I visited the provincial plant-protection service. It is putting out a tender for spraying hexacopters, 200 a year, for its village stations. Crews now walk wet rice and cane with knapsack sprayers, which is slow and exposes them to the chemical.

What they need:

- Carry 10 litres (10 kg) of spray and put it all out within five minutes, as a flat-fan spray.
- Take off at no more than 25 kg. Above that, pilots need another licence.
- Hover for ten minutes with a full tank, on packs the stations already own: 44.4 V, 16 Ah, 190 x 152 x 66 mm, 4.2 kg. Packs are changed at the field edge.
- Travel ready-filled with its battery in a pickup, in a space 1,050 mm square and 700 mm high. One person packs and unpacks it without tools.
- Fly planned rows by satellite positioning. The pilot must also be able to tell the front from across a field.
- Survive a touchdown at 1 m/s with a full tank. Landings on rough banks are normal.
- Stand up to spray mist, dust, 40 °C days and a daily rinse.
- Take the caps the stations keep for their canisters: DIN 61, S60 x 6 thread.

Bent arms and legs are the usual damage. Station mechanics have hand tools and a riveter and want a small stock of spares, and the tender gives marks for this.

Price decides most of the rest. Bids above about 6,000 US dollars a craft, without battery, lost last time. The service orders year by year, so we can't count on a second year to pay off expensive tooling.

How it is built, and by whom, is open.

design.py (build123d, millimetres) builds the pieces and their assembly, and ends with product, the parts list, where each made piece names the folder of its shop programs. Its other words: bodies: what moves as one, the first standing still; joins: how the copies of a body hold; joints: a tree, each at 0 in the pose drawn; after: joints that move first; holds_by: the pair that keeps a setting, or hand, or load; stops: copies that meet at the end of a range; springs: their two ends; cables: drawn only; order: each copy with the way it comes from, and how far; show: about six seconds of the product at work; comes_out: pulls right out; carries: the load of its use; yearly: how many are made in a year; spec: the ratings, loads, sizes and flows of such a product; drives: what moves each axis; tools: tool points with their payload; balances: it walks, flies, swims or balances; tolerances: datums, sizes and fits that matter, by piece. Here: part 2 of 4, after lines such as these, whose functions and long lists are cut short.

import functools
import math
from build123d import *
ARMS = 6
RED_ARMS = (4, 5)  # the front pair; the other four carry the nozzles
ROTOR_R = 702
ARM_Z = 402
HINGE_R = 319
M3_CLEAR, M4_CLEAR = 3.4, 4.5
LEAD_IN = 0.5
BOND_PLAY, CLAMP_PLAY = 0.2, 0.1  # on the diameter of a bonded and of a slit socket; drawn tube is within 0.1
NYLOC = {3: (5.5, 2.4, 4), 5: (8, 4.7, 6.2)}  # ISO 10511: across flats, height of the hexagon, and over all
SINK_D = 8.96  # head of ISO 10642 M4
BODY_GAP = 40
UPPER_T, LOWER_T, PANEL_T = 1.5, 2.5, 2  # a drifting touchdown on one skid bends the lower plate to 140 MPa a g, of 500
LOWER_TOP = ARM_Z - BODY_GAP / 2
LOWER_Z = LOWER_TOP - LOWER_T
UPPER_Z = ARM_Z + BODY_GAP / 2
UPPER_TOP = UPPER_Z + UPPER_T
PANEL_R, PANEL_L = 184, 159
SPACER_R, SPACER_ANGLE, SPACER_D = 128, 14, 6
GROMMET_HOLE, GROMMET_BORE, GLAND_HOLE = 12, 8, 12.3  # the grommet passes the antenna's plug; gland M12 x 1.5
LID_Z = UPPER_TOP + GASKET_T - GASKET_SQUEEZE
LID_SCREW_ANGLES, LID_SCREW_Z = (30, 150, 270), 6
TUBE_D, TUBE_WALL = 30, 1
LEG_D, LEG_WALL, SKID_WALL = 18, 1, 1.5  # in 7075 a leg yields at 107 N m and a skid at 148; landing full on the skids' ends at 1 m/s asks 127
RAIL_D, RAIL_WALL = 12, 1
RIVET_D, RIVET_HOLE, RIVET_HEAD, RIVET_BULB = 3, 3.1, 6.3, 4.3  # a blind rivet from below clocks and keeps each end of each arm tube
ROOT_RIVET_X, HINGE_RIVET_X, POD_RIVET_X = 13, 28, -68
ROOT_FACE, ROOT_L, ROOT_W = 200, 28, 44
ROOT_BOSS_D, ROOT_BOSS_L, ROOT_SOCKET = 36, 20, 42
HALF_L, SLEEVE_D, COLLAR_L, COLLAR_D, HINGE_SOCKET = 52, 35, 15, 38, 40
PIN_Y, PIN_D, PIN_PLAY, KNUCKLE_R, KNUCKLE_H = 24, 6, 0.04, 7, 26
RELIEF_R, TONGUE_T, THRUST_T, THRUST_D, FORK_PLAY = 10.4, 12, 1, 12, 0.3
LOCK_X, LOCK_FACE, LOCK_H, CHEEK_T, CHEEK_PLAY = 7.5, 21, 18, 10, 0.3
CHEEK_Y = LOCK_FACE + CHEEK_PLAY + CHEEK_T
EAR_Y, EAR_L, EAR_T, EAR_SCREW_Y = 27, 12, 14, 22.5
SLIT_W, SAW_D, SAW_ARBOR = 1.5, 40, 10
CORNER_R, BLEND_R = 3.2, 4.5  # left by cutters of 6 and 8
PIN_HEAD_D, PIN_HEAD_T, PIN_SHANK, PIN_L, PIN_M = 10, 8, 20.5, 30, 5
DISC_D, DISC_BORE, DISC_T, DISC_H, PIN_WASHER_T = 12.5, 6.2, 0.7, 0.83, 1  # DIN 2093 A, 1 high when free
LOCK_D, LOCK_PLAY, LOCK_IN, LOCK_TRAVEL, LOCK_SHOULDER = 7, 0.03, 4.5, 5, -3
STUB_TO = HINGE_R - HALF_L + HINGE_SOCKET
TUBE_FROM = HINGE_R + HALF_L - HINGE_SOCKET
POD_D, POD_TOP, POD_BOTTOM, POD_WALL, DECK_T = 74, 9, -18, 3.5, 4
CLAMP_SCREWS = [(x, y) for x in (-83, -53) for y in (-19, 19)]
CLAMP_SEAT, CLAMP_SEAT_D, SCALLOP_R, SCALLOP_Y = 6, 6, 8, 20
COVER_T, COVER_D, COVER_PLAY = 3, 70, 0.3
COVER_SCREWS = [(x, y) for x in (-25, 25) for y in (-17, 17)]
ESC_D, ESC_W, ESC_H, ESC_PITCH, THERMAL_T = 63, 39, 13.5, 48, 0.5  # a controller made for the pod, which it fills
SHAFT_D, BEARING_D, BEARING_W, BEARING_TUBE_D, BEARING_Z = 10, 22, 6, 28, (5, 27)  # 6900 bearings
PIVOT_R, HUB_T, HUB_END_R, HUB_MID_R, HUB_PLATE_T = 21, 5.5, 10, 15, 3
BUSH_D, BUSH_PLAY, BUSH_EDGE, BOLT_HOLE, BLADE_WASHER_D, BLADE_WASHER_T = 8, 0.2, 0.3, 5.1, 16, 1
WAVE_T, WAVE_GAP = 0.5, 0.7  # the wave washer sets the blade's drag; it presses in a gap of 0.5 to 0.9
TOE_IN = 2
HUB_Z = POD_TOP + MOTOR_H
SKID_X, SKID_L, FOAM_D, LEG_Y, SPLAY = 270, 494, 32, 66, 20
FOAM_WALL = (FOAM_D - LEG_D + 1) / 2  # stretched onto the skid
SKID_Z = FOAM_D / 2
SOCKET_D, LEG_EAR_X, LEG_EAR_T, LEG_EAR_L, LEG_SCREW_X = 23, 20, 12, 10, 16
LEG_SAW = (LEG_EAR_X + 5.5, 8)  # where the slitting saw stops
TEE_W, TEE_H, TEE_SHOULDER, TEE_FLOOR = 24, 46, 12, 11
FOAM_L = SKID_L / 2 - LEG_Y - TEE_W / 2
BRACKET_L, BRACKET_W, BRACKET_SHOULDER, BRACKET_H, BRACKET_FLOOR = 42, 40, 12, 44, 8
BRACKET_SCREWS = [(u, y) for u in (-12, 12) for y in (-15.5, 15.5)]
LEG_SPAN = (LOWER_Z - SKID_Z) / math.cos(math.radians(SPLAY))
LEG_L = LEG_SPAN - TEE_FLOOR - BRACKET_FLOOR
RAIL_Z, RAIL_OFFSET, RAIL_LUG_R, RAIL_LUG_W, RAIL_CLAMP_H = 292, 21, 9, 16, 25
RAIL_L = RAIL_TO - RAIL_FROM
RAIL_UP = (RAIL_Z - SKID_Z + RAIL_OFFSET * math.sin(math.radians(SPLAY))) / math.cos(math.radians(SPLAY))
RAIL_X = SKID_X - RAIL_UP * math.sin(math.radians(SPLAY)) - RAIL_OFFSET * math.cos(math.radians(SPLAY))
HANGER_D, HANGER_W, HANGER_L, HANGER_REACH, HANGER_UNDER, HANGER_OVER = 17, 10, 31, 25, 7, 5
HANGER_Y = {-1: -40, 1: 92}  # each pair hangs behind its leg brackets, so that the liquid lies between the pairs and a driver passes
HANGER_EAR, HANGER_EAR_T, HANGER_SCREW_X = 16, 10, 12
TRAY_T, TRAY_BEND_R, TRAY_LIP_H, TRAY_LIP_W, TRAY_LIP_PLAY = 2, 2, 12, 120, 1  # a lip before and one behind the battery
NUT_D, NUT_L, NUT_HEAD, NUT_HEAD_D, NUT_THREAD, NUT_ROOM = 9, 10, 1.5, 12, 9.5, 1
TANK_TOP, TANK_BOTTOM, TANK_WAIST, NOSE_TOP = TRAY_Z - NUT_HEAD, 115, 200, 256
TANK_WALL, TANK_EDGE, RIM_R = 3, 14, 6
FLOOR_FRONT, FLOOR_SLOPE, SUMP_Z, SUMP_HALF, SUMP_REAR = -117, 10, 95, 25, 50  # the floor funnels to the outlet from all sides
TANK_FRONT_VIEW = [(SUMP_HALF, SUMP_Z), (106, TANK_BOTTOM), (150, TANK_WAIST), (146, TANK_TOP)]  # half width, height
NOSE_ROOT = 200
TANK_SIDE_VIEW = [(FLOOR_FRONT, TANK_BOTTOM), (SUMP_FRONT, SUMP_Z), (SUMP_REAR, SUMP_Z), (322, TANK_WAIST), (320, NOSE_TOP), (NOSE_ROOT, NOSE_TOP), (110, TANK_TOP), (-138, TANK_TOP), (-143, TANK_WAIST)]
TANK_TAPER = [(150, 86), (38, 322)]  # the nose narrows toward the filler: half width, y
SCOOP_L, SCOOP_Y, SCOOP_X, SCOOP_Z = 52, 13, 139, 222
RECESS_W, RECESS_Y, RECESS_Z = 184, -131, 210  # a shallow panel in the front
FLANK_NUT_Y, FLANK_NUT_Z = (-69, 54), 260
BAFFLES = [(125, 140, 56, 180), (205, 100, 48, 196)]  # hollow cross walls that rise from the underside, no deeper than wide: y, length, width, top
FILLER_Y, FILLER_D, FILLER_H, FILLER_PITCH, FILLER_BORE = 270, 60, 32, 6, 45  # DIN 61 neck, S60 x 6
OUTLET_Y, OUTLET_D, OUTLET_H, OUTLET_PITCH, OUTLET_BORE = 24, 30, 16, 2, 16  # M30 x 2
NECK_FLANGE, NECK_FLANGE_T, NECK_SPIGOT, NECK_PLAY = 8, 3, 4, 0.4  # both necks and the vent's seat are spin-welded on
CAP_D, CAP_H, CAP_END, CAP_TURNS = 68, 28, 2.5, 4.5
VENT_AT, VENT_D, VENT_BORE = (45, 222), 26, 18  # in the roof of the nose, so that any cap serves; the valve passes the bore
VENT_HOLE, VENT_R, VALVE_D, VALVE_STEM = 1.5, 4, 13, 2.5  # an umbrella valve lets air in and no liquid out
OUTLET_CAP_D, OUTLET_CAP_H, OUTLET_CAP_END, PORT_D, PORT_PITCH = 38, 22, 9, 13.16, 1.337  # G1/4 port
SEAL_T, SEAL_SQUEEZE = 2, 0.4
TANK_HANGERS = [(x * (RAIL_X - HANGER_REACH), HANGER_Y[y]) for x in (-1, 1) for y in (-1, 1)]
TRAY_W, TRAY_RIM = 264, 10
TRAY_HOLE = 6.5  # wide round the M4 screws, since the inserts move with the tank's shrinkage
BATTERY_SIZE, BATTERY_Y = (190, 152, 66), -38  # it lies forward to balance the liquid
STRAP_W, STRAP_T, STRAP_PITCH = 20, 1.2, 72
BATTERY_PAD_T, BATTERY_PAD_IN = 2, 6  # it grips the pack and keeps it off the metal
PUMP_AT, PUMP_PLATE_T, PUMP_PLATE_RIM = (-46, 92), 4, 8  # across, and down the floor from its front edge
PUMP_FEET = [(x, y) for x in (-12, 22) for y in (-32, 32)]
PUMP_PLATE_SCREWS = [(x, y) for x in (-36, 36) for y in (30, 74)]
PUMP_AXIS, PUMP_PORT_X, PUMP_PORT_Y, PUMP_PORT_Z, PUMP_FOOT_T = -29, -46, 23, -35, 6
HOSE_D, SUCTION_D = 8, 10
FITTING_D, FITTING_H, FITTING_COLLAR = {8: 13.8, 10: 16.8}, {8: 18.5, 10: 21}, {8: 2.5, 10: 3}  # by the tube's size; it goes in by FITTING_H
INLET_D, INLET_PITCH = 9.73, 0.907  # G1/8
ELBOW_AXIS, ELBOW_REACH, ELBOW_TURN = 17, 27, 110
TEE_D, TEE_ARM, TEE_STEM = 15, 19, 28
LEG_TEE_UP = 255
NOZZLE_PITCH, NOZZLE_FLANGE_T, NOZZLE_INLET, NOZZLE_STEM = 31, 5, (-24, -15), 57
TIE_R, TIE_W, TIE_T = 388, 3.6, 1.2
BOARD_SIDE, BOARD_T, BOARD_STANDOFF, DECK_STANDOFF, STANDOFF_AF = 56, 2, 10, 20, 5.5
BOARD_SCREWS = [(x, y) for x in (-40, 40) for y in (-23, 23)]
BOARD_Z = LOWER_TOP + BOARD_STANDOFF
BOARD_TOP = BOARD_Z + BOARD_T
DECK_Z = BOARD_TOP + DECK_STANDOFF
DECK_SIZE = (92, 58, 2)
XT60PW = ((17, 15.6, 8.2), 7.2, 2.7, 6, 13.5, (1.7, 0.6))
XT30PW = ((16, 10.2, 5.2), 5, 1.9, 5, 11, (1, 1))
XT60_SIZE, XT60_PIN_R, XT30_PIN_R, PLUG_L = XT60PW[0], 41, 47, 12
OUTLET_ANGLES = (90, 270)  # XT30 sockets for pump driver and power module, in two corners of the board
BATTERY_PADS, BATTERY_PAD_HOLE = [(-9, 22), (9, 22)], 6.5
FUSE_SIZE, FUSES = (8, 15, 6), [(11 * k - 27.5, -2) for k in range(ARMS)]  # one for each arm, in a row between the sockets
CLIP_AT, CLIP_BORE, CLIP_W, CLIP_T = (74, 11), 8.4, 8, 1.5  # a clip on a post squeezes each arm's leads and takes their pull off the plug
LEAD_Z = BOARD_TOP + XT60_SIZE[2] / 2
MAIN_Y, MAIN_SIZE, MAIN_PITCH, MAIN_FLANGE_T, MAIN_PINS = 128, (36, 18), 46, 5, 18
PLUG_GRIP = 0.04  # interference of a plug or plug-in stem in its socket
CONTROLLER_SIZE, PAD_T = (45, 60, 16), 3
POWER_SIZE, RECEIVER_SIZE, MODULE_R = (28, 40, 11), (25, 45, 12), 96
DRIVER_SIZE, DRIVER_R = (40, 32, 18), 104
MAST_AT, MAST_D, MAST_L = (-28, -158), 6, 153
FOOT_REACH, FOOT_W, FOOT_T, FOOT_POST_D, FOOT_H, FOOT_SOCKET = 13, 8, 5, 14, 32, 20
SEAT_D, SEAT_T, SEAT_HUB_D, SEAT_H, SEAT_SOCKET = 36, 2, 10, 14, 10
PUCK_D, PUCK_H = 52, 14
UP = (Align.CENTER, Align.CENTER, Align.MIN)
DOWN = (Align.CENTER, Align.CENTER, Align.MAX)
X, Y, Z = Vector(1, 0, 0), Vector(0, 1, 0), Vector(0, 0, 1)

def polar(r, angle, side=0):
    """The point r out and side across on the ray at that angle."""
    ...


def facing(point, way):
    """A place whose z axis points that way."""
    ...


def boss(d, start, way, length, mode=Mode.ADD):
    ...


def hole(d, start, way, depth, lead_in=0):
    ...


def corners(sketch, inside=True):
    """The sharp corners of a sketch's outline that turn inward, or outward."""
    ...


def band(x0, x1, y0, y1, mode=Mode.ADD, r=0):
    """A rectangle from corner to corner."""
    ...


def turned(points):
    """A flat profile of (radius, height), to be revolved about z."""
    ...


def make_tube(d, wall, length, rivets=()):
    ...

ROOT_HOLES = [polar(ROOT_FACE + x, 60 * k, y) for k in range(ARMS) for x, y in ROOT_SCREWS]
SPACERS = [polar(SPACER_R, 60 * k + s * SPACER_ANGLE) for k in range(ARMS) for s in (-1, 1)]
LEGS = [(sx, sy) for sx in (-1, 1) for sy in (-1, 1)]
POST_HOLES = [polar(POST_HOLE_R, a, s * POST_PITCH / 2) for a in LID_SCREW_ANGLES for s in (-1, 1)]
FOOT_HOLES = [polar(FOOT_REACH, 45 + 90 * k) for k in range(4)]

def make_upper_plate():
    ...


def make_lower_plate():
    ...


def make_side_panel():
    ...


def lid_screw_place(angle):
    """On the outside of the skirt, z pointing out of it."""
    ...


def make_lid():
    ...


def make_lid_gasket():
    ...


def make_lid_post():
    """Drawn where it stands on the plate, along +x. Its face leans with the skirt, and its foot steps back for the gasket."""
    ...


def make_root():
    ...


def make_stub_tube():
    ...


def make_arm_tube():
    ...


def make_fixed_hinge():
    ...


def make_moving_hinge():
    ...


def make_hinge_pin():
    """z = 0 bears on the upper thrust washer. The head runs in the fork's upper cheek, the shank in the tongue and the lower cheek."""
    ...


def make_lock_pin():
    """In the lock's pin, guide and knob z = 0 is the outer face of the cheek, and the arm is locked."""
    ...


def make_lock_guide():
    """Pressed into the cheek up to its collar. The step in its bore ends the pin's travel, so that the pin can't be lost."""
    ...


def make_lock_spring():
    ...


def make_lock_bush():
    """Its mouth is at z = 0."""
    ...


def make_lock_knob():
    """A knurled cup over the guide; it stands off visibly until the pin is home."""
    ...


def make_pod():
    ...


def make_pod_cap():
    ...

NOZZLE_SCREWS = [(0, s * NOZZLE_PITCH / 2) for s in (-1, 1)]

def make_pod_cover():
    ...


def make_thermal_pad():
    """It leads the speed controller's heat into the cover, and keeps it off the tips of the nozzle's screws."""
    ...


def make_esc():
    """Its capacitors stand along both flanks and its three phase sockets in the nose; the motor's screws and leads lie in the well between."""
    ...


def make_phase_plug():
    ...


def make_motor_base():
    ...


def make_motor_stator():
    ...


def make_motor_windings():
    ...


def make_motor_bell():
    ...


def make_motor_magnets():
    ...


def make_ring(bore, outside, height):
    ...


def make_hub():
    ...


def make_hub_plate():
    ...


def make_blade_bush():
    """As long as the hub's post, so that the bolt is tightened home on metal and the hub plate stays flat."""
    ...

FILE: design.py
# ---------------------------------------------------------------- landing gear

def make_leg():
    return make_tube(LEG_D, LEG_WALL, LEG_L)


def make_skid():
    return make_tube(LEG_D, SKID_WALL, SKID_L)


def make_skid_sleeve():
    return make_tube(FOAM_D, FOAM_WALL, FOAM_L)


def make_rail():
    return make_tube(RAIL_D, RAIL_WALL, RAIL_L)


def leg_sleeve(lug=0):
    """The section of a leg socket: its ear, and a lug of that reach on the inboard side."""
    with BuildSketch() as section:
        Circle(SOCKET_D / 2)
        band(0, LEG_EAR_X, -LEG_EAR_T / 2, LEG_EAR_T / 2)
        if lug:
            band(-lug, 0, -RAIL_LUG_W / 2, RAIL_LUG_W / 2)
        fillet(corners(section.sketch_local), BLEND_R)
    return section.sketch


def leg_clamp(mouth, way, depth):
    """Bore, slit and screw hole of a leg socket whose mouth at that height looks toward way."""
    hole(LEG_D + CLAMP_PLAY, (0, 0, mouth), -way * Z, depth, LEAD_IN)
    hole(SAW_D, (LEG_SAW[0], -SLIT_W / 2, mouth - way * LEG_SAW[1]), Y, SLIT_W)
    with Locations((LEG_SAW[0], 0, mouth + way * (SAW_D / 2 - LEG_SAW[1]))):
        Box(SAW_D, SLIT_W, SAW_D, mode=Mode.SUBTRACT)
    ear = (LEG_SCREW_X, LEG_EAR_T / 2, mouth - way * LEG_EAR_L / 2)
    hole(M3_CLEAR, ear, -Y, LEG_EAR_T)  # the screw goes in from either side, into a lock nut


def make_skid_tee():
    section, r = leg_sleeve(), SOCKET_D / 2
    with BuildPart() as tee:
        extrude(section.moved(Pos(0, 0, TEE_SHOULDER)), TEE_H - TEE_SHOULDER, dir=Z)
        with Locations((0, 0, TEE_SHOULDER)):
            Box(SOCKET_D, TEE_W, TEE_SHOULDER + r, align=DOWN)
        with BuildSketch(Plane.XZ) as side:
            band(-r, r, 0, TEE_H)
            band(0, LEG_EAR_X, TEE_H - LEG_EAR_L, TEE_H)
            fillet(corners(side.sketch_local), BLEND_R)
            Circle(r)
        extrude(amount=TEE_W, both=True, mode=Mode.INTERSECT)
        hole(LEG_D + BOND_PLAY, (0, TEE_W / 2, 0), -Y, TEE_W, LEAD_IN)
        leg_clamp(TEE_H, 1, TEE_H - TEE_FLOOR)
    return tee.part


def make_rail_clamp():
    section, r = leg_sleeve(RAIL_OFFSET + RAIL_LUG_R), SOCKET_D / 2
    with BuildPart() as clamp:
        extrude(section.moved(Pos(0, 0, -RAIL_LUG_R)), RAIL_CLAMP_H + RAIL_LUG_R, dir=Z)
        with BuildSketch(Plane.XZ) as side:
            band(-r, r, -RAIL_LUG_R, RAIL_CLAMP_H)
            band(0, LEG_EAR_X, RAIL_CLAMP_H - LEG_EAR_L, RAIL_CLAMP_H)
            band(-RAIL_OFFSET, 0, -RAIL_LUG_R, RAIL_LUG_R)
            fillet(corners(side.sketch_local), BLEND_R)
            with Locations((-RAIL_OFFSET, 0)):
                Circle(RAIL_LUG_R)
        extrude(amount=SOCKET_D, both=True, mode=Mode.INTERSECT)
        hole(RAIL_D + BOND_PLAY, (-RAIL_OFFSET, RAIL_LUG_W / 2, 0), -Y, RAIL_LUG_W, LEAD_IN)
        leg_clamp(RAIL_CLAMP_H, 1, RAIL_CLAMP_H + RAIL_LUG_R)
    return clamp.part


PLUMB = Vector(math.sin(math.radians(SPLAY)), 0, math.cos(math.radians(SPLAY)))  # upright, in a leg's frame
BRACKET_TAPS = [Vector(u * PLUMB.Z, y, -u * PLUMB.X) for u, y in BRACKET_SCREWS]


def make_leg_bracket():
    """The origin is where the leg's axis meets the lower plate."""
    section, r = leg_sleeve(), SOCKET_D / 2
    ends = [Vector(s * BRACKET_L / 2 * PLUMB.Z, -s * BRACKET_L / 2 * PLUMB.X) for s in (-1, 1)]
    feet = [(p.X - (p.Y + BRACKET_SHOULDER) * PLUMB.X / PLUMB.Z, -BRACKET_SHOULDER) for p in ends]
    with BuildPart() as bracket:
        extrude(section.moved(Pos(0, 0, -BRACKET_H)), BRACKET_H - BRACKET_SHOULDER, dir=Z)
        with BuildSketch(Plane.XZ) as side:
            band(-r, r, -BRACKET_H, -BRACKET_SHOULDER)
            band(0, LEG_EAR_X, -BRACKET_H, LEG_EAR_L - BRACKET_H)
            band(0, r + BLEND_R + 1, -BRACKET_SHOULDER, 0)
            fillet([v for v in corners(side.sketch_local) if v.X > 1], BLEND_R)
        extrude(amount=SOCKET_D, both=True, mode=Mode.INTERSECT)
        with BuildSketch(Plane.XZ):
            Polygon(*feet, *[(p.X, p.Y) for p in ends[::-1]], align=None)
        extrude(amount=BRACKET_W / 2, both=True)
        leg_clamp(-BRACKET_H, -1, BRACKET_H - BRACKET_FLOOR)
        for point in BRACKET_TAPS:
            hole(4, point, -PLUMB, 20)
    return bracket.part


def make_hanger():
    """A slit ring on the rail, with a solid arm that the tank is screwed to."""
    with BuildPart() as hanger:
        with BuildSketch(Plane.XZ) as side:
            Circle(HANGER_D / 2)
            band(-HANGER_L, 0, -HANGER_UNDER, HANGER_OVER)
            band(0, HANGER_EAR, -HANGER_EAR_T / 2, HANGER_EAR_T / 2)
            fillet(corners(side.sketch_local), BLEND_R)
        extrude(amount=HANGER_W / 2, both=True)
        hole(RAIL_D, (0, HANGER_W / 2, 0), -Y, HANGER_W, LEAD_IN)
        with Locations((HANGER_EAR, 0, 0)):
            Box(2 * HANGER_EAR, HANGER_W, SLIT_W, mode=Mode.SUBTRACT)
        hole(M3_CLEAR, (HANGER_SCREW_X, 0, 0), Z, HANGER_EAR_T / 2)
        hole(3, (HANGER_SCREW_X, 0, 0), -Z, HANGER_EAR_T / 2)
        hole(M4_CLEAR, (-HANGER_REACH, 0, HANGER_OVER), -Z, HANGER_OVER + HANGER_UNDER)
    return hanger.part


def make_skid_plug():
    r = LEG_D / 2 - SKID_WALL
    ribs = [p for z in (-2, -5, -8) for p in ((r - 0.6, z), (r + 0.3, z), (r + 0.3, z - 0.6), (r - 0.6, z - 2))]
    with BuildPart() as plug:
        revolve(turned([(0, 3), (11, 3), (12, 2), (12, 0), (r - 0.6, 0), *ribs, (r - 2, -10), (r - 2, 0), (0, 0)]), Axis.Z)
    return plug.part


# ---------------------------------------------------------------- tank

def both_sides(half):
    return [*half, *[(-x, y) for x, y in half[::-1]]]


FLOOR = Pos(0, FLOOR_FRONT, TANK_BOTTOM) * Rot(-FLOOR_SLOPE, 0, 0)  # the floor's front slope; y runs down it
FLANK_LEAN = math.atan2(TANK_FRONT_VIEW[-2][0] - TANK_FRONT_VIEW[-1][0], TANK_TOP - TANK_WAIST)
FLANK_X = TANK_FRONT_VIEW[-2][0] - (FLANK_NUT_Z - TANK_WAIST) * math.tan(FLANK_LEAN)
TANK_NUTS = [  # z points out of the tank: for the hangers, for the pump plate, and for fittings on the flanks
    *[Pos(x, y, TANK_TOP) for x, y in TANK_HANGERS],
    *[FLOOR * facing((x, y, 0), -Z) for x, y in PUMP_PLATE_SCREWS],
    *[facing((s * FLANK_X, y, FLANK_NUT_Z), (s * math.cos(FLANK_LEAN), 0, math.sin(FLANK_LEAN))) for s in (-1, 1) for y in FLANK_NUT_Y]]


def dent(plane, at, size, depth, inset):
    """A drafted hollow with round corners and floor, to be sunk into the tank from that plane."""
    with BuildSketch(plane, mode=Mode.PRIVATE) as mouth:
        with Locations(at):
            RectangleRounded(size[0] + 2 * inset, size[1] + 2 * inset, 16 + inset)
    hollow = extrude(mouth.sketch, depth + math.copysign(inset, depth), taper=2, mode=Mode.PRIVATE)
    return hollow.fillet(10 + inset, hollow.faces().sort_by(Axis.Z)[-1 if depth > 0 else 0].edges())


@functools.cache
def tank_body(inset):
    """The tank's outside, or with inset its room."""
    (wide, y0), (narrow, y1) = TANK_TAPER
    run = (y1 - y0) / (wide - narrow)
    taper = [(wide + 50, -300), (wide + 50, y0 - 50 * run), (narrow - 20, y1 + 20 * run)]
    with BuildPart() as tank:
        for plane, points, mode in ((Plane.YZ, TANK_SIDE_VIEW, Mode.ADD), (Plane.XZ, both_sides(TANK_FRONT_VIEW), Mode.INTERSECT), (Plane.XY, both_sides(taper), Mode.INTERSECT)):
            with BuildSketch(plane):
                Polygon(*points, align=None)
                if inset:
                    offset(amount=-inset, kind=Kind.INTERSECTION)
            extrude(amount=400, both=True, mode=mode)
        valley = [e for e in tank.edges().filter_by(Axis.X) if abs(e.center().Y - NOSE_ROOT) < 5]
        fillet([e for e in tank.edges() if e not in valley], TANK_EDGE - inset)
        above = Plane.XY.offset(TANK_TOP + 1)
        for hollow in (*[dent(Plane.XY.offset(SUMP_Z), (0, y), (length, width), top - SUMP_Z, inset) for y, length, width, top in BAFFLES],
                       *[dent(above, (s * (SCOOP_X + 30), SCOOP_Y), (60, SCOOP_L), SCOOP_Z - TANK_TOP - 1, inset) for s in (-1, 1)],
                       dent(above, (0, RECESS_Y - 30), (RECESS_W, 60), RECESS_Z - TANK_TOP - 1, inset)):
            add(hollow, mode=Mode.SUBTRACT)
            fillet(tank.edges(Select.NEW), RIM_R - inset)
        for place in TANK_NUTS:
            with Locations(place * Pos(0, 0, 1)):
                socket = Cylinder(NUT_D / 2 + inset, NUT_L + NUT_ROOM + 1 + inset, align=DOWN, mode=Mode.PRIVATE)
            add(socket.fillet(inset, socket.faces().filter_by(GeomType.PLANE).sort_by_distance(place.position)[-1].edges()) if inset else socket, mode=Mode.SUBTRACT)
    return tank.part


FILLER_TOP, OUTLET_END = NOSE_TOP + FILLER_H, SUMP_Z - OUTLET_H
FILLER_HOLE, OUTLET_HOLE = FILLER_BORE + NECK_SPIGOT, OUTLET_BORE + NECK_SPIGOT
FILLER_NECK, OUTLET_NECK = (FILLER_D, FILLER_PITCH, FILLER_H, FILLER_BORE), (OUTLET_D, OUTLET_PITCH, OUTLET_H, OUTLET_BORE)


def make_tank():
    outside, room = tank_body(0), tank_body(TANK_WALL)
    with BuildPart() as tank:
        add(outside)
        add(room, mode=Mode.SUBTRACT)
        hole(FILLER_HOLE, (0, FILLER_Y, NOSE_TOP), -Z, 2 * TANK_WALL)
        hole(OUTLET_HOLE, (0, OUTLET_Y, SUMP_Z), Z, 2 * TANK_WALL)
        hole(VENT_BORE, (*VENT_AT, NOSE_TOP), -Z, 2 * TANK_WALL)
    return tank.part


def neck_relief(d, pitch):
    """Diameter of a neck's thread relief, and the height where it ends."""
    return round(d - 1.3 * pitch, 1), NECK_FLANGE_T + max(pitch, 3)


def make_neck(d, pitch, high, bore):
    """A threaded neck whose flange lies on the tank at z = 0."""
    (root, end), flange, spigot = neck_relief(d, pitch), d + NECK_FLANGE, bore + NECK_SPIGOT - NECK_PLAY
    with BuildPart() as neck:
        revolve(turned([(bore / 2, -TANK_WALL), (spigot / 2, -TANK_WALL), (spigot / 2, 0), (flange / 2, 0), (flange / 2, NECK_FLANGE_T), (root / 2, NECK_FLANGE_T), (root / 2, end),
                        (d / 2, end), (d / 2, high - pitch / 2), (d / 2 - pitch / 2, high), (bore / 2, high)]), Axis.Z)
    return neck.part


def make_filler_neck():
    return make_neck(*FILLER_NECK)


def make_outlet_neck():
    return make_neck(*OUTLET_NECK)


def make_filler_cap():
    """z = 0 is the ceiling that presses the gasket."""
    with BuildPart() as cap:
        with Locations((0, 0, CAP_END)):
            Cylinder(CAP_D / 2, CAP_H, align=DOWN)
        fillet(cap.edges().sort_by(Axis.Z)[-1], 2)
        with PolarLocations(CAP_D / 2 + 1, 18):
            Cylinder(2.2, 3 * CAP_H, mode=Mode.SUBTRACT)
        hole(FILLER_D, (0, 0, 0), -Z, CAP_H)
    return cap.part


def make_vent_seat():
    """Its flange lies on the tank at z = 0, and its underside is the valve's seat."""
    with BuildPart() as seat:
        Cylinder((VENT_BORE - NECK_PLAY) / 2, TANK_WALL, align=DOWN)
        Cylinder(VENT_D / 2, NECK_FLANGE_T, align=UP)
        hole(VALVE_STEM, (0, 0, -TANK_WALL), Z, TANK_WALL + NECK_FLANGE_T)
        for s in (-1, 1):
            hole(VENT_HOLE, (s * VENT_R, 0, -TANK_WALL), Z, TANK_WALL + NECK_FLANGE_T)
    return seat.part


def make_vent_valve():
    """The umbrella lies against its seat at z = 0, over the air holes."""
    top, stem = TANK_WALL + NECK_FLANGE_T, VALVE_STEM / 2
    with BuildPart() as valve:
        revolve(turned([(0, -1.5), (stem, -1.5), (VALVE_D / 2, -0.4), (VALVE_D / 2, 0), (stem, 0), (stem, top), (stem + 0.6, top), (stem, top + 1.2), (0, top + 1.2)]), Axis.Z)
    return valve.part


OUTLET_RELIEF = 4


def make_outlet_cap():
    """z = 0 is the floor that presses the gasket; the outside is knurled."""
    top, r = OUTLET_CAP_H - OUTLET_CAP_END, OUTLET_CAP_D / 2
    with BuildPart() as cap:
        revolve(turned([(PORT_D / 2, -OUTLET_CAP_END), (r - 1, -OUTLET_CAP_END), (r, 1 - OUTLET_CAP_END), (r, top - LEAD_IN), (r - LEAD_IN, top), (OUTLET_D / 2, top),
                        (OUTLET_D / 2, OUTLET_RELIEF), (OUTLET_D / 2 + 0.3, OUTLET_RELIEF), (OUTLET_D / 2 + 0.3, 0), (PORT_D / 2, 0)]), Axis.Z)
    return cap.part


def make_strainer():
    """A gasket with a flat-topped mesh cup that stands in the outlet."""
    with BuildPart() as strainer:
        revolve(turned([(7, 0), (OUTLET_D / 2 - 0.5, 0), (OUTLET_D / 2 - 0.5, SEAL_T), (OUTLET_BORE / 2, SEAL_T), (OUTLET_BORE / 2, SEAL_T + 2), (7, 14), (0, 14), (0, 13), (6.2, 13)]), Axis.Z)
        with Locations((0, 0, 8.5)):
            with PolarLocations(7, 10):
                Box(4, 2, 7, mode=Mode.SUBTRACT)
    return strainer.part


def make_tank_nut():
    with BuildPart() as nut:  # the knurl and the grooves that the plastic flows into are left off
        Cylinder(NUT_HEAD_D / 2, NUT_HEAD, align=UP)
        Cylinder(NUT_D / 2, NUT_L, align=DOWN)
        hole(4, (0, 0, NUT_HEAD), -Z, NUT_THREAD)
    return nut.part


STRAP_X = BATTERY_SIZE[0] / 2 + STRAP_T / 2
STRAPS = [BATTERY_Y + s * STRAP_PITCH / 2 for s in (-1, 1)]
STRAP_SLOTS = [(s * STRAP_X, y) for s in (-1, 1) for y in STRAPS]
TRAY_WINDOWS = [(26 * i, y) for y in STRAPS for i in range(-3, 4)]
TRAY_LIPS = {s: BATTERY_Y + s * (BATTERY_SIZE[1] / 2 + TRAY_LIP_PLAY - TRAY_BEND_R) for s in (-1, 1)}  # where each lip's bend begins


def tray_outline():
    """The flat of the tray without its lips. The rear lip is folded up out of a window."""
    side, back = BATTERY_SIZE[0] / 2 + TRAY_RIM, HANGER_Y[1] + TRAY_RIM
    with BuildSketch() as outline:
        band(-side, side, TRAY_LIPS[-1], 0)
        band(-TRAY_W / 2, TRAY_W / 2, HANGER_Y[-1] - TRAY_RIM, back)
        fillet(outline.vertices(), 8)
        band(TRAY_RIM - side, side - TRAY_RIM, TRAY_LIPS[1], back - 2 * TRAY_RIM, Mode.SUBTRACT, 8)
        with Locations(*TANK_HANGERS):
            Circle(TRAY_HOLE / 2, mode=Mode.SUBTRACT)
        with Locations(*STRAP_SLOTS):
            SlotOverall(STRAP_W + 4, 3.2, rotation=90, mode=Mode.SUBTRACT)
        with Locations(*TRAY_WINDOWS):
            SlotOverall(56, 16, rotation=90, mode=Mode.SUBTRACT)
    return outline.sketch


def make_tray():
    outline, outer = tray_outline(), TRAY_BEND_R + TRAY_T
    with BuildPart() as tray:
        extrude(outline, TRAY_T, dir=Z)
        for s, y in TRAY_LIPS.items():
            with BuildSketch(Plane.YZ):
                with Locations((y, outer)):
                    Circle(outer)
                    Circle(TRAY_BEND_R, mode=Mode.SUBTRACT)
                band(y, y + s * outer, 0, outer, Mode.INTERSECT)
                band(y + s * TRAY_BEND_R, y + s * outer, outer, TRAY_T + TRAY_LIP_H)
            extrude(amount=TRAY_LIP_W / 2, both=True)
    return tray.part


def make_battery_pad():
    with BuildPart() as pad:
        with BuildSketch():
            RectangleRounded(BATTERY_SIZE[0] - 2 * BATTERY_PAD_IN, BATTERY_SIZE[1] - 2 * BATTERY_PAD_IN, BATTERY_PAD_IN)
        extrude(amount=BATTERY_PAD_T)
    return pad.part


def make_box(size, edge):
    """A bought module in a plain case."""
    with BuildPart() as case:
        Box(*size, align=UP)
        fillet(case.edges(), edge)
    return case.part


def make_strap():
    """z = 0 is the top of the tray."""
    top = BATTERY_PAD_T + BATTERY_SIZE[2]
    with BuildPart() as strap:
        with BuildSketch(Plane.XZ):
            band(-STRAP_X - STRAP_T / 2, STRAP_X + STRAP_T / 2, -TRAY_T - STRAP_T, top + STRAP_T, r=2.4)
            band(STRAP_T / 2 - STRAP_X, STRAP_X - STRAP_T / 2, -TRAY_T, top, Mode.SUBTRACT, 1.2)
        extrude(amount=STRAP_W / 2, both=True)
    return strap.part


# ---------------------------------------------------------------- pump and plumbing

PUMP_TAPS = [(PUMP_AT[0] + x, PUMP_AT[1] + y) for x, y in PUMP_FEET]


def make_pump_plate():
    """Drawn along the floor's slope; z = 0 is the face that the pump bears on."""
    (left, front), (right, back), rim = PUMP_PLATE_SCREWS[0], PUMP_PLATE_SCREWS[-1], PUMP_PLATE_RIM
    with BuildPart() as plate:
        with BuildSketch() as outline:
            band(left - rim, right + rim, front - rim, back + rim)
            band(PUMP_TAPS[0][0] - rim, PUMP_TAPS[-1][0] + rim, PUMP_TAPS[0][1] - rim, PUMP_TAPS[-1][1] + rim)
            fillet(outline.vertices(), 6)
            band(left + 2.5 * rim, right - rim, front + rim / 2, back - rim / 2, Mode.SUBTRACT, 6)
            band(PUMP_TAPS[0][0] + rim / 2, PUMP_TAPS[-1][0] - rim / 2, back + 1.5 * rim, PUMP_TAPS[-1][1] - rim, Mode.SUBTRACT, 6)
            with Locations(*PUMP_TAPS):
                Circle(2, mode=Mode.SUBTRACT)
        extrude(amount=PUMP_PLATE_T)
        for x, y in PUMP_PLATE_SCREWS:
            hole(M4_CLEAR, (x, y, 0), Z, PUMP_PLATE_T, (SINK_D - M4_CLEAR) / 2)
    return plate.part


def make_pump_body():
    """It hangs from its feet at z = 0, the head toward -x."""
    with BuildPart() as pump:
        with BuildSketch():
            band(-18, 28, -38, 38, r=5)
            with Locations(*PUMP_FEET):
                Circle(M4_CLEAR / 2, mode=Mode.SUBTRACT)
        extrude(amount=-PUMP_FOOT_T)
        with BuildSketch(Plane.YZ.offset(-62)):
            band(-PUMP_PORT_Y, PUMP_PORT_Y, -52, -6, r=6)
        extrude(amount=34)
        boss(46, (-28, 0, PUMP_AXIS), X, 86)
        with Locations((5, 0, -PUMP_FOOT_T)):
            Box(46, 24, 8, align=DOWN)
        boss(24, (-62, 0, PUMP_AXIS), -X, 3)
        for y in (-17, 17):
            for z in (-17, 17):
                boss(5.5, (-62, y, PUMP_AXIS + z), -X, 2)
        hole(30.6, (58, 0, PUMP_AXIS), -X, 44)
        hole(8.1, (58, 0, PUMP_AXIS), -X, 80)
        hole(6, (PUMP_PORT_X, -PUMP_PORT_Y, PUMP_PORT_Z), Y, 2 * PUMP_PORT_Y)
        for s in (-1, 1):
            hole(PORT_D, (PUMP_PORT_X, s * PUMP_PORT_Y, PUMP_PORT_Z), -s * Y, 9)
    return pump.part


def make_pump_rotor():
    with BuildPart() as rotor:
        boss(30, (14.1, 0, PUMP_AXIS), X, 43.8)
        boss(8, (14.1, 0, PUMP_AXIS), -X, 34)
    return rotor.part


def make_pump_end():
    with BuildPart() as end:
        boss(46, (58, 0, PUMP_AXIS), X, 3)
        chamfer(end.faces().sort_by(Axis.X)[-1].edges(), 1.5)
    return end.part


def make_fitting(thread, pitch, length, across, high, tube):
    """Straight push-in fitting: the hexagon seats on z = 0."""
    with BuildPart() as body:
        Cylinder(FITTING_D[tube] / 2, FITTING_H[tube], align=UP)
        chamfer(body.faces().sort_by(Axis.Z)[-1].edges(), 0.6)
        with BuildSketch():
            RegularPolygon(across / 2, 6, major_radius=False)
        extrude(amount=high)
        Cylinder(thread / 2, length, align=DOWN)
        chamfer(body.faces().sort_by(Axis.Z)[0].edges(), pitch * 0.6)
        hole(0.75 * tube, (0, 0, -length), Z, FITTING_H[tube] + length)
        push_in_port((0, 0, FITTING_H[tube]), Z, tube)
    return body.part


def push_in_port(mouth, way, tube):
    hole(tube + 0.2, mouth, -way, FITTING_H[tube] - FITTING_COLLAR[tube])
    hole(tube + 2, mouth, -way, 6)


def make_collar(tube):
    """Release collar of a push-in port, where it stands in a straight fitting."""
    mouth, r = FITTING_H[tube], tube / 2
    with BuildPart() as collar:
        boss(2 * r + 1.9, (0, 0, mouth - 4.5), Z, 4.5 + FITTING_COLLAR[tube])
        boss(2 * r + 4, (0, 0, mouth + 1.1), Z, FITTING_COLLAR[tube] - 1.1)
        chamfer(collar.faces().sort_by(Axis.Z)[-1].edges(), 0.3)
        hole(tube + 0.2, (0, 0, 0), Z, 2 * mouth)
    return collar.part


def make_elbow():
    with BuildPart() as elbow:
        with BuildSketch():
            RegularPolygon(8.5, 6, major_radius=False)
        extrude(amount=5.5)
        Cylinder(PORT_D / 2, 7, align=DOWN)
        Cylinder(8, ELBOW_AXIS + 4, align=UP)
        boss(18, (-9, 0, ELBOW_AXIS), X, ELBOW_REACH + 9)
        hole(7, (0, 0, -7), Z, ELBOW_AXIS + 9)
        hole(7.5, (-4, 0, ELBOW_AXIS), X, ELBOW_REACH)
        push_in_port((ELBOW_REACH, 0, ELBOW_AXIS), X, SUCTION_D)
    return elbow.part


def make_tee(stem):
    """Push-in tee: the run lies along z, and the branch, a port or a plug-in stem, along x."""
    with BuildPart() as tee:
        Cylinder(TEE_D / 2, 2 * TEE_ARM)
        boss(TEE_D - 1, (0, 0, 0), X, TEE_STEM - FITTING_H[HOSE_D] - 0.5 if stem else TEE_ARM + 4)
        if stem:
            boss(HOSE_D + 0.2 + PLUG_GRIP, (0, 0, 0), X, TEE_STEM)
        else:
            push_in_port((TEE_ARM + 4, 0, 0), X, HOSE_D)
        hole(5.5, (0, 0, 0), X, TEE_STEM)
        hole(6, (0, 0, -TEE_ARM), Z, 2 * TEE_ARM)
        for s in (-1, 1):
            push_in_port((0, 0, s * TEE_ARM), s * Z, HOSE_D)
    return tee.part


def make_nozzle_body():
    """It hangs from its flange at z = 0; inlet and anti-drip valve point toward the body."""
    with BuildPart() as nozzle:
        with BuildSketch():
            SlotOverall(NOZZLE_PITCH + 9, 16, rotation=90)
            with Locations(*NOZZLE_SCREWS):
                Circle(M3_CLEAR / 2, mode=Mode.SUBTRACT)
        extrude(amount=-NOZZLE_FLANGE_T)
        boss(15.8, (0, 0, 0), -Z, NOZZLE_STEM + 12)
        boss(15, (0, 0, NOZZLE_INLET[1]), -X, -NOZZLE_INLET[0])
        boss(14, (0, 0, -42), -X, 14)
        boss(20, (-10, 0, -42), -X, 10)
        boss(26, (-20, 0, -42), -X, 22)
        chamfer(nozzle.faces().sort_by(Axis.X)[0].edges(), 3)
        hole(INLET_D, (NOZZLE_INLET[0], 0, NOZZLE_INLET[1]), X, 8)
        hole(5, (NOZZLE_INLET[0], 0, NOZZLE_INLET[1]), X, -NOZZLE_INLET[0])
        hole(6, (0, 0, -11), -Z, NOZZLE_STEM + 1)
        hole(5, (0, 0, -42), -X, 26)
    return nozzle.part


def make_nozzle_cap():
    """Cap and tip; the flat fan spreads along y, the line of the wings."""
    with BuildPart() as cap:
        revolve(turned([(7.9, -NOZZLE_STEM), (12, -NOZZLE_STEM), (12, -72), (9, -76), (6, -76), (5, -83), (0.6, -83), (0.6, -80), (3, -77), (3, -NOZZLE_STEM - 12), (7.9, -NOZZLE_STEM - 12)]), Axis.Z)
        with Locations((0, -13, -70), (0, 13, -70)):  # wings
            Box(3, 6, 16)
        with Locations((0, 0, -83)):  # the fan slit
            Box(1.4, 12, 3, mode=Mode.SUBTRACT)
    return cap.part


def make_tie(big, small):
    """A cable tie round a tube on the z axis and a smaller one that lies against it toward +x."""
    def loop(grow):
        a, b, far = big / 2 + grow, small / 2 + grow, (big + small) / 2
        angle = math.degrees(math.acos((a - b) / far))
        (ax, ay), (bx, by) = polar(a, angle), polar(b, angle)
        with BuildSketch() as outline:
            with BuildLine():
                ThreePointArc((ax, ay), (-a, 0), (ax, -ay))
                Line((ax, -ay), (far + bx, -by))
                ThreePointArc((far + bx, -by), (far + b, 0), (far + bx, by))
                Line((far + bx, by), (ax, ay))
            make_face()
        return outline.sketch
    outside, inside = loop(TIE_T), loop(0)
    with BuildPart() as tie:
        extrude(outside, TIE_W / 2, both=True)
        with Locations((0, big / 2 + 2.4, 0)):
            Box(6.4, 4.6, 6.2)
        extrude(inside, TIE_W, both=True, mode=Mode.SUBTRACT)
    return tie.part


# ---------------------------------------------------------------- electronics

BOARD_CORNERS = [polar(BOARD_SIDE / math.cos(math.radians(30)), 30 + 60 * k) for k in range(ARMS)]
BOARD_SOCKETS = [*[(XT60PW, XT60_PIN_R, 60 * k) for k in range(ARMS)], *[(XT30PW, XT30_PIN_R, angle) for angle in OUTLET_ANGLES]]


def socket_holes(kind, play=0, mode=Mode.ADD):
    """The contacts and the anchor legs of a board socket whose mouth looks toward +x."""
    _, pitch, pin, ahead, leg_pitch, (long, wide) = kind
    with Locations((0, -pitch / 2), (0, pitch / 2)):
        Circle((pin - play) / 2, mode=mode)
    with Locations((ahead, -leg_pitch / 2), (ahead, leg_pitch / 2)):
        SlotOverall(long - play, wide - play, mode=mode) if long > wide else Circle((wide - play) / 2, mode=mode)


def make_board():
    with BuildPart() as board:
        with BuildSketch():
            Polygon(*BOARD_CORNERS, align=None)
            with Locations(*BOARD_SCREWS):
                Circle(1.6, mode=Mode.SUBTRACT)
            for kind, r, angle in BOARD_SOCKETS:
                with Locations(Rot(0, 0, angle) * Pos(r, 0)):
                    socket_holes(kind, mode=Mode.SUBTRACT)
            with Locations(*BATTERY_PADS):
                Circle(BATTERY_PAD_HOLE / 2, mode=Mode.SUBTRACT)
        extrude(amount=BOARD_T)
    return board.part


def make_socket(kind):
    """Right-angle socket, on the board at z = 0, its mouth toward +x."""
    (length, width, height), _, _, ahead, leg_pitch, (long, wide) = kind
    with BuildPart() as socket:
        with Locations((length / 2 - 2, 0, 0)):
            Box(length, width, height, align=UP)
        chamfer(socket.edges().filter_by(Axis.X).group_by(Axis.Y)[-1], height / 4)  # the key
        with Locations((ahead, 0, 0)):
            Box(long + 1, leg_pitch + wide + 1, height / 2, align=UP)
        with Locations((length - 2, 0, height / 2)):
            Box(14, width - 4, height - 2.4, mode=Mode.SUBTRACT)
        with BuildSketch():
            socket_holes(kind, 0.2)
        extrude(amount=-BOARD_T - 1)
    return socket.part


def make_plug(kind):
    length, width, height = kind[0]
    with BuildPart() as plug:
        with Locations((length - 2 + PLUG_L / 2, 0, 0)):
            Box(PLUG_L, width, height, align=UP)
        chamfer(plug.edges().filter_by(Axis.X).group_by(Axis.Y)[-1], height / 4)
        with Locations((length - 2, 0, height / 2)):
            Box(13.6, width - 4 + PLUG_GRIP, height - 2.4 + PLUG_GRIP)
    return plug.part


def make_lead_clip():
    """P-clip: its screw stands on the origin, and the leads run along x beside it."""
    r = CLIP_BORE / 2 + CLIP_T
    with BuildPart() as clip:
        with BuildSketch(Plane.YZ):
            band(-CLIP_AT[1], CLIP_W / 2, 0, 2 * CLIP_T)
            with Locations((-CLIP_AT[1], LEAD_Z - BOARD_Z)):
                Circle(r)
                Circle(CLIP_BORE / 2, mode=Mode.SUBTRACT)
        extrude(amount=CLIP_W / 2, both=True)
        hole(M3_CLEAR, (0, 0, 0), Z, 2 * CLIP_T)
    return clip.part


def make_main_socket():
    """Panel socket with two 10 mm contacts: its flange lies under the plate at z = 0."""
    with BuildPart() as socket:
        with BuildSketch():
            RectangleRounded(MAIN_PITCH + 9, MAIN_SIZE[1] + 5, 5)
        extrude(amount=-MAIN_FLANGE_T)
        with BuildSketch():
            RectangleRounded(*MAIN_SIZE, 2)
        extrude(amount=9)
        with BuildSketch(Plane.XY.offset(-MAIN_FLANGE_T)):
            RectangleRounded(MAIN_SIZE[0] - 3, MAIN_SIZE[1] - 3, 2)
        extrude(amount=10, mode=Mode.SUBTRACT)
        for s in (-1, 1):
            hole(3, (s * MAIN_PITCH / 2, 0, 0), -Z, MAIN_FLANGE_T)
    return socket.part


def make_main_plug():
    with BuildPart() as plug:
        with BuildSketch(Plane.XY.offset(-MAIN_FLANGE_T)):
            RectangleRounded(*MAIN_SIZE, 2)
        extrude(amount=-20)
        with BuildSketch(Plane.XY.offset(-MAIN_FLANGE_T)):
            RectangleRounded(MAIN_SIZE[0] - 3 + PLUG_GRIP, MAIN_SIZE[1] - 3 + PLUG_GRIP, 2)
        extrude(amount=9.5)
    return plug.part


def make_deck():
    with BuildPart() as deck:
        with BuildSketch():
            RectangleRounded(*DECK_SIZE[:2], 6)
            with Locations(*BOARD_SCREWS):
                Circle(M3_CLEAR / 2, mode=Mode.SUBTRACT)
        extrude(amount=DECK_SIZE[2])
    return deck.part


def make_pad():
    with BuildPart() as pad:
        with BuildSketch():
            RectangleRounded(CONTROLLER_SIZE[0] - 5, CONTROLLER_SIZE[1] - 8, 3)
        extrude(amount=PAD_T)
    return pad.part


def make_mast_foot():
    with BuildPart() as foot:
        with BuildSketch() as cross:
            for angle in (45, 135):
                SlotCenterToCenter(2 * FOOT_REACH, FOOT_W, rotation=angle)
            fillet(corners(cross.sketch_local), 6.5)
        extrude(amount=FOOT_T)
        Cylinder(FOOT_POST_D / 2, FOOT_H, align=UP)
        hole(MAST_D + BOND_PLAY, (0, 0, FOOT_H), -Z, FOOT_SOCKET, LEAD_IN)
        for x, y in FOOT_HOLES:
            hole(3, (x, y, 0), Z, FOOT_T)
    return foot.part

def make_mast():
    with BuildPart() as mast:
        Cylinder(MAST_D / 2, MAST_L, align=UP)
    return mast.part


def make_antenna_seat():
    with BuildPart() as seat:
        revolve(turned([(0, 0), (SEAT_HUB_D / 2 - LEAD_IN, 0), (SEAT_HUB_D / 2, LEAD_IN), (SEAT_HUB_D / 2, SEAT_H - SEAT_T), (SEAT_D / 2, SEAT_H - SEAT_T), (SEAT_D / 2, SEAT_H), (0, SEAT_H)]), Axis.Z)
        hole(MAST_D + BOND_PLAY, (0, 0, 0), Z, SEAT_SOCKET)
    return seat.part


def make_antenna():
    with BuildPart() as puck:
        with BuildSketch():
            Circle(PUCK_D / 2)
        extrude(amount=PUCK_H)
        fillet(puck.edges().sort_by(Axis.Z)[-1], 7)
        chamfer(puck.edges().sort_by(Axis.Z)[0], 1.5)
    return puck.part


# ---------------------------------------------------------------- standard parts

@functools.cache
def make_screw(standard, d, length):
    """ISO 4762 socket cap or ISO 7380 button head screw."""
    with BuildPart() as screw:
        if standard == "ISO4762":
            head, high, key = {3: (5.5, 3, 2.5), 4: (7, 4, 3)}[d]
            revolve(turned([(0, 0), (head / 2, 0), (head / 2, 0.9 * high), (0.45 * head, high), (0, high)]), Axis.Z)
        else:
            head, high, key = 1.9 * d, 0.55 * d, {3: 2, 4: 2.5, 5: 3}[d]
            revolve(turned([(0, 0), (head / 2, 0), (head / 2, 0.15 * high), (0.42 * head, 0.55 * high), (0.25 * head, high), (0, high)]), Axis.Z)
        Cylinder(d / 2, length, align=DOWN)
        with BuildSketch(Plane.XY.offset(high)):
            RegularPolygon(key / 2, 6, major_radius=False)
        extrude(amount=-0.55 * high, mode=Mode.SUBTRACT)
    return screw.part


def make_countersunk_screw(length):
    """ISO 10642 M4; z = 0 is the top of its head."""
    with BuildPart() as screw:
        revolve(turned([(0, 0), (SINK_D / 2, 0), (2, 2 - SINK_D / 2), (2, -length), (0, -length)]), Axis.Z)
        with BuildSketch():
            RegularPolygon(1.25, 6, major_radius=False)
        extrude(amount=-1.5, mode=Mode.SUBTRACT)
    return screw.part


def make_lock_nut(d):
    across, hexagon, high = NYLOC[d]
    with BuildPart() as nut:
        with BuildSketch():
            RegularPolygon(across / 2, 6, major_radius=False, rotation=30)
        extrude(amount=hexagon)
        Cone(0.48 * across, 0.4 * across, high, align=UP)
        Hole(d / 2)
    return nut.part


def make_disc_spring():
    """As fitted; its outer edge bears on z = 0."""
    with BuildPart() as disc:
        revolve(turned([(DISC_D / 2, 0), (DISC_D / 2, DISC_T), (DISC_BORE / 2, DISC_H), (DISC_BORE / 2, DISC_H - DISC_T)]), Axis.Z)
    return disc.part


def make_rivet(outside):
    """A dome-head blind rivet as set through a socket of that diameter and its tube, with the stump of its mandrel."""
    r, back = RIVET_D / 2, TUBE_D / 2 - TUBE_WALL - outside / 2
    with BuildPart() as rivet:
        revolve(turned([(0, 0.4), (1, 0.4), (1, 1.3), (2, 1.05), (RIVET_HEAD / 2, 0.45), (RIVET_HEAD / 2, 0), (r, 0), (r, back), (RIVET_BULB / 2, back - 1.2), (r, back - RIVET_D), (0, back - RIVET_D)]), Axis.Z)
    return rivet.part


def make_standoff(length, stud=0):
    with BuildPart() as standoff:
        Cylinder(0.59 * STANDOFF_AF, length, align=UP)
        chamfer(standoff.edges().filter_by(GeomType.CIRCLE), 0.08 * STANDOFF_AF)
        with BuildSketch():
            RegularPolygon(STANDOFF_AF / 2, 6, major_radius=False, rotation=30)
        extrude(amount=length, mode=Mode.INTERSECT)
        hole(3, (0, 0, length), -Z, stud or length)
        if stud:
            Cylinder(1.175, 0.75, align=DOWN)  # undercut
            boss(3, (0, 0, -0.75), -Z, stud - 0.75)
            chamfer(standoff.edges().group_by(Axis.Z)[0], 0.3)
    return standoff.part


def make_gland():
    with BuildPart() as gland:
        revolve(turned([(2.5, -8), (6, -8), (6, 5.5), (8.35, 5.5), (8.35, 16), (7.9, 17.2), (6, 22), (2.5, 22)]), Axis.Z)
        with BuildSketch():
            RegularPolygon(7.5, 6, major_radius=False)
            Circle(2.5, mode=Mode.SUBTRACT)
        extrude(amount=3.5)
    return gland.part


def make_gland_nut():
    with BuildPart() as nut:
        with BuildSketch():
            RegularPolygon(9, 6, major_radius=False)
            Circle(6, mode=Mode.SUBTRACT)
        extrude(amount=6)
    return nut.part


def make_grommet():
    with BuildPart() as grommet:
        with Locations((0, 0, 1), (0, 0, -UPPER_T - 1)):
            Cylinder(8, 2)
        fillet(grommet.edges(), 0.8)
        Cylinder(GROMMET_HOLE / 2, UPPER_T, align=DOWN)
        Cylinder(GROMMET_BORE / 2, 20, mode=Mode.SUBTRACT)
        fillet(grommet.edges().filter_by(GeomType.CIRCLE).filter_by(lambda e: abs(e.radius - GROMMET_BORE / 2) < 0.01), 0.4)
    return grommet.part


# ---------------------------------------------------------------- places

EACH, SIDES = range(ARMS), (-1, 1)
BLACK_ARMS = [k for k in EACH if k not in RED_ARMS]
ALONG, FLIP = Rot(0, 90, 0), Rot(180, 0, 0)
ARM = [Rot(0, 0, 60 * k) * Pos(0, 0, ARM_Z) for k in EACH]
ROOT = [arm * Pos(ROOT_FACE, 0, 0) for arm in ARM]
HINGE = [arm * Pos(HINGE_R, 0, 0) for arm in ARM]
PIN = [hinge * Pos(0, PIN_Y, 0) for hinge in HINGE]
LOCK = [hinge * facing((LOCK_X, -CHEEK_Y, 0), -Y) for hinge in HINGE]
RIVET_AT = (HINGE_R - HINGE_RIVET_X, HINGE_R + HINGE_RIVET_X, ROTOR_R + POD_RIVET_X)
UNDER_FORK = [pin * Pos(0, 0, -KNUCKLE_H / 2) * FLIP for pin in PIN]
POD = [arm * Pos(ROTOR_R, 0, 0) for arm in ARM]
COVER = [pod * Pos(0, 0, POD_BOTTOM) for pod in POD]
ESC = [cover * Pos(0, 0, COVER_T + THERMAL_T) for cover in COVER]
FAN = [COVER[k] * Rot(0, 0, 90 - 60 * k) for k in BLACK_ARMS]  # each tip is clamped with its fan across the line of flight
MOTOR = [pod * Pos(0, 0, POD_TOP) for pod in POD]
HUB = [pod * Pos(0, 0, HUB_Z) for pod in POD]
PIVOT = [[hub * Pos(0, s * PIVOT_R, HUB_T) * Rot(0, 0, 180 + s * TOE_IN) for s in SIDES] for hub in HUB]
INLET = [COVER[k] * facing((NOZZLE_INLET[0], 0, NOZZLE_INLET[1]), -X) for k in BLACK_ARMS]
OUTBOARD = {-1: Rot(0, 0, 180), 1: Rot(0, 0, 0)}
LEG = [Pos(sx * SKID_X, sy * LEG_Y, SKID_Z) * OUTBOARD[sx] * Rot(0, -SPLAY, 0) for sx, sy in LEGS]
LEG_EARS = (TEE_H - LEG_EAR_L / 2, RAIL_UP + RAIL_CLAMP_H - LEG_EAR_L / 2, LEG_SPAN - BRACKET_H + LEG_EAR_L / 2)
LEG_SCREWS = [at * facing((LEG_SCREW_X, sx * sy * LEG_EAR_T / 2, z), sx * sy * Y) for at, (sx, sy) in zip(LEG, LEGS) for z in LEG_EARS]  # heads away from the other leg
HANGER = [Pos(sx * RAIL_X, HANGER_Y[sy], RAIL_Z) * OUTBOARD[sx] for sx, sy in LEGS]
SKID_END = [facing((sx * SKID_X, sy * SKID_L / 2, SKID_Z), sy * Y) for sx, sy in LEGS]
LEG_TIE = [LEG[LEGS.index((sx, 1))] * Pos(0, 0, LEG_TEE_UP - 12) * Rot(0, 0, -90 * sx) for sx in SIDES]
LEG_TEE = [LEG[LEGS.index((sx, 1))] * Pos(0, -sx * (LEG_D + TEE_D) / 2, LEG_TEE_UP) for sx in SIDES]
TEE_PORTS = [facing((0, 0, -TEE_ARM), -Z), facing((0, 0, TEE_ARM), Z), facing((TEE_ARM + 4, 0, 0), X)]
PUMP_PLATE = FLOOR * Pos(0, 0, -NUT_HEAD - PUMP_PLATE_T)
PUMP = PUMP_PLATE * Pos(*PUMP_AT)
PUMP_OUT, PUMP_IN = [PUMP * facing((PUMP_PORT_X, s * PUMP_PORT_Y, PUMP_PORT_Z), s * Y) for s in SIDES]
PUMP_TEE = PUMP * Location(Plane((PUMP_PORT_X, -PUMP_PORT_Y - FITTING_COLLAR[HOSE_D] - TEE_STEM, PUMP_PORT_Z), Y, X))
OUTLET = Pos(0, OUTLET_Y, OUTLET_END - SEAL_T + SEAL_SQUEEZE)
ELBOW = OUTLET * Pos(0, 0, -OUTLET_CAP_END) * Rot(0, 0, ELBOW_TURN) * FLIP
ELBOW_PORT = ELBOW * facing((ELBOW_REACH, 0, ELBOW_AXIS), X)
FILLER = Pos(0, FILLER_Y, FILLER_TOP + SEAL_T - SEAL_SQUEEZE)
XT60 = [Rot(0, 0, 60 * k) * Pos(XT60_PIN_R, 0, BOARD_TOP) for k in EACH]
XT30 = [Rot(0, 0, a) * Pos(XT30_PIN_R, 0, BOARD_TOP) for a in OUTLET_ANGLES]
CLIP = [Rot(0, 0, 60 * k) * Pos(*CLIP_AT, BOARD_Z) for k in EACH]
CONTROLLER_Z = DECK_Z + DECK_SIZE[2] + PAD_T
POWER, RECEIVER, DRIVER = [Rot(0, 0, a) * Pos(r, 0, LOWER_TOP) for a, r in ((210, MODULE_R), (330, MODULE_R), (150, DRIVER_R))]
MOUTH = {tube: Pos(0, 0, high) for tube, high in FITTING_H.items()}

if __name__ == "__main__":
    cap, button = functools.partial(make_screw, "ISO4762"), functools.partial(make_screw, "ISO7380")
    root, fixed, moving, knob, pod, pod_cap = make_root(), make_fixed_hinge(), make_moving_hinge(), make_lock_knob(), make_pod(), make_pod_cap()
    panel, spacer, post, stub, tube = make_side_panel(), make_ring(3, SPACER_D, BODY_GAP), make_lid_post(), make_stub_tube(), make_arm_tube()
    pin, thrust, disc, pin_washer, pin_nut = make_hinge_pin(), make_ring(6.4, THRUST_D, THRUST_T), make_disc_spring(), make_ring(5.3, 10, PIN_WASHER_T), make_lock_nut(PIN_M)
    lock_pin, guide, spring, lock_bush = make_lock_pin(), make_lock_guide(), make_lock_spring(), make_lock_bush()
    root_rivet, arm_rivet, cover, thermal, esc, phase_plug = make_rivet(ROOT_BOSS_D), make_rivet(SLEEVE_D), make_pod_cover(), make_thermal_pad(), make_esc(), make_phase_plug()
    base, stator, windings, bell, magnets = make_motor_base(), make_motor_stator(), make_motor_windings(), make_motor_bell(), make_motor_magnets()
    outer, inner = make_ring(14, BEARING_D, BEARING_W), make_ring(SHAFT_D, 13.8, BEARING_W)
    hub, hub_plate, bush, washer, wave = make_hub(), make_hub_plate(), make_blade_bush(), make_ring(8.4, BLADE_WASHER_D, BLADE_WASHER_T), make_ring(8.4, BLADE_WASHER_D, WAVE_T)
    leg, skid, rail, leg_nut = make_leg(), make_skid(), make_rail(), make_lock_nut(3)
    tee, clamp, bracket, hanger, foam, plug = make_skid_tee(), make_rail_clamp(), make_leg_bracket(), make_hanger(), make_skid_sleeve(), make_skid_plug()
    nut, strap, collar, wide_collar, hose_tee = make_tank_nut(), make_strap(), make_collar(HOSE_D), make_collar(SUCTION_D), make_tee(False)
    nozzle, nozzle_cap, inlet, arm_tie, leg_tie = make_nozzle_body(), make_nozzle_cap(), make_fitting(INLET_D, INLET_PITCH, 6, 14, 5, HOSE_D), make_tie(TUBE_D, HOSE_D), make_tie(LEG_D, TEE_D)
    arm_socket, arm_plug, outlet_socket, outlet_plug, lead_clip = make_socket(XT60PW), make_plug(XT60PW), make_socket(XT30PW), make_plug(XT30PW), make_lead_clip()
    low_standoff, high_standoff, sunk_screw, fuse = make_standoff(BOARD_STANDOFF), make_standoff(DECK_STANDOFF, 6), make_countersunk_screw(12), make_box(FUSE_SIZE, 0.5)
    assembly = Compound(children=[
        Pos(0, 0, LOWER_Z) * make_lower_plate(),  # Lower plate-1
        Pos(0, 0, UPPER_Z) * make_upper_plate(),  # Upper plate-1
        *[Rot(0, 0, 30) * arm * Location(Plane.YZ.offset(PANEL_R - PANEL_T / 2)) * panel for arm in ARM],  # Side panel
        *[Pos(x, y, LOWER_TOP) * spacer for x, y in SPACERS],  # Spacer
        *[Pos(x, y, LOWER_Z) * FLIP * button(3, 8) for x, y in ROOT_HOLES + SPACERS],  # Lower plate screw
        *[Pos(x, y, UPPER_TOP) * button(3, 8) for x, y in ROOT_HOLES + SPACERS],  # Upper plate screw
        Pos(0, 0, LID_Z) * make_lid(),  # Lid-1
        Pos(0, 0, UPPER_TOP) * make_lid_gasket(),  # Lid gasket-1
        *[Rot(0, 0, a) * Pos(0, 0, UPPER_TOP) * post for a in LID_SCREW_ANGLES],  # Lid post
        *[Pos(x, y, UPPER_Z) * FLIP * button(3, 8) for x, y in POST_HOLES],  # Lid post screw
        *[Pos(0, 0, LID_Z) * lid_screw_place(a) * button(3, 8) for a in LID_SCREW_ANGLES],  # Lid screw
        *[ROOT[k] * root for k in BLACK_ARMS],  # Root socket
        *[ROOT[k] * root for k in RED_ARMS],  # Red root socket
        *[arm * Pos(STUB_TO, 0, 0) * ALONG * FLIP * stub for arm in ARM],  # Stub tube
        *[HINGE[k] * fixed for k in BLACK_ARMS],  # Fixed hinge half
        *[HINGE[k] * fixed for k in RED_ARMS],  # Red fixed hinge half
        *[HINGE[k] * moving for k in BLACK_ARMS],  # Moving hinge half
        *[HINGE[k] * moving for k in RED_ARMS],  # Red moving hinge half
        *[at * Pos(s * (HALF_L - EAR_L / 2), -EAR_SCREW_Y, EAR_T / 2) * cap(4, 14) for at in HINGE for s in SIDES],  # Hinge clamp screw
        *[at * Pos(0, 0, TONGUE_T / 2 + THRUST_T) * pin for at in PIN],  # Hinge pin
        *[at * Pos(0, 0, s * (TONGUE_T + THRUST_T) / 2 - THRUST_T / 2) * thrust for at in PIN for s in SIDES],  # Thrust washer
        *[at * disc for at in UNDER_FORK],  # Disc spring
        *[at * Pos(0, 0, DISC_H) * pin_washer for at in UNDER_FORK],  # Pin washer
        *[at * Pos(0, 0, DISC_H + PIN_WASHER_T) * pin_nut for at in UNDER_FORK],  # Pin nut
        *[at * lock_pin for at in LOCK],  # Lock pin
        *[at * guide for at in LOCK],  # Lock guide
        *[at * Pos(0, 0, LOCK_SHOULDER) * spring for at in LOCK],  # Lock spring
        *[at * Pos(0, 0, -CHEEK_T - CHEEK_PLAY) * lock_bush for at in LOCK],  # Lock bush
        *[LOCK[k] * knob for k in BLACK_ARMS],  # Lock knob
        *[LOCK[k] * knob for k in RED_ARMS],  # Red lock knob
        *[at * Pos(ROOT_RIVET_X, 0, -ROOT_BOSS_D / 2) * FLIP * root_rivet for at in ROOT],  # Root rivet
        *[arm * Pos(r, 0, -SLEEVE_D / 2) * FLIP * arm_rivet for arm in ARM for r in RIVET_AT],  # Arm rivet
        *[arm * Pos(TUBE_FROM, 0, 0) * ALONG * tube for arm in ARM],  # Arm tube
        *[POD[k] * pod for k in BLACK_ARMS],  # Motor pod
        *[POD[k] * pod for k in RED_ARMS],  # Red motor pod
        *[POD[k] * pod_cap for k in BLACK_ARMS],  # Pod cap
        *[POD[k] * pod_cap for k in RED_ARMS],  # Red pod cap
        *[at * Pos(x, y, CLAMP_SEAT) * cap(3, 14) for at in POD for x, y in CLAMP_SCREWS],  # Pod cap screw
        *[at * cover for at in COVER],  # Pod cover
        *[at * Pos(x, y, 0) * FLIP * button(3, 8) for at in COVER for x, y in COVER_SCREWS],  # Cover screw
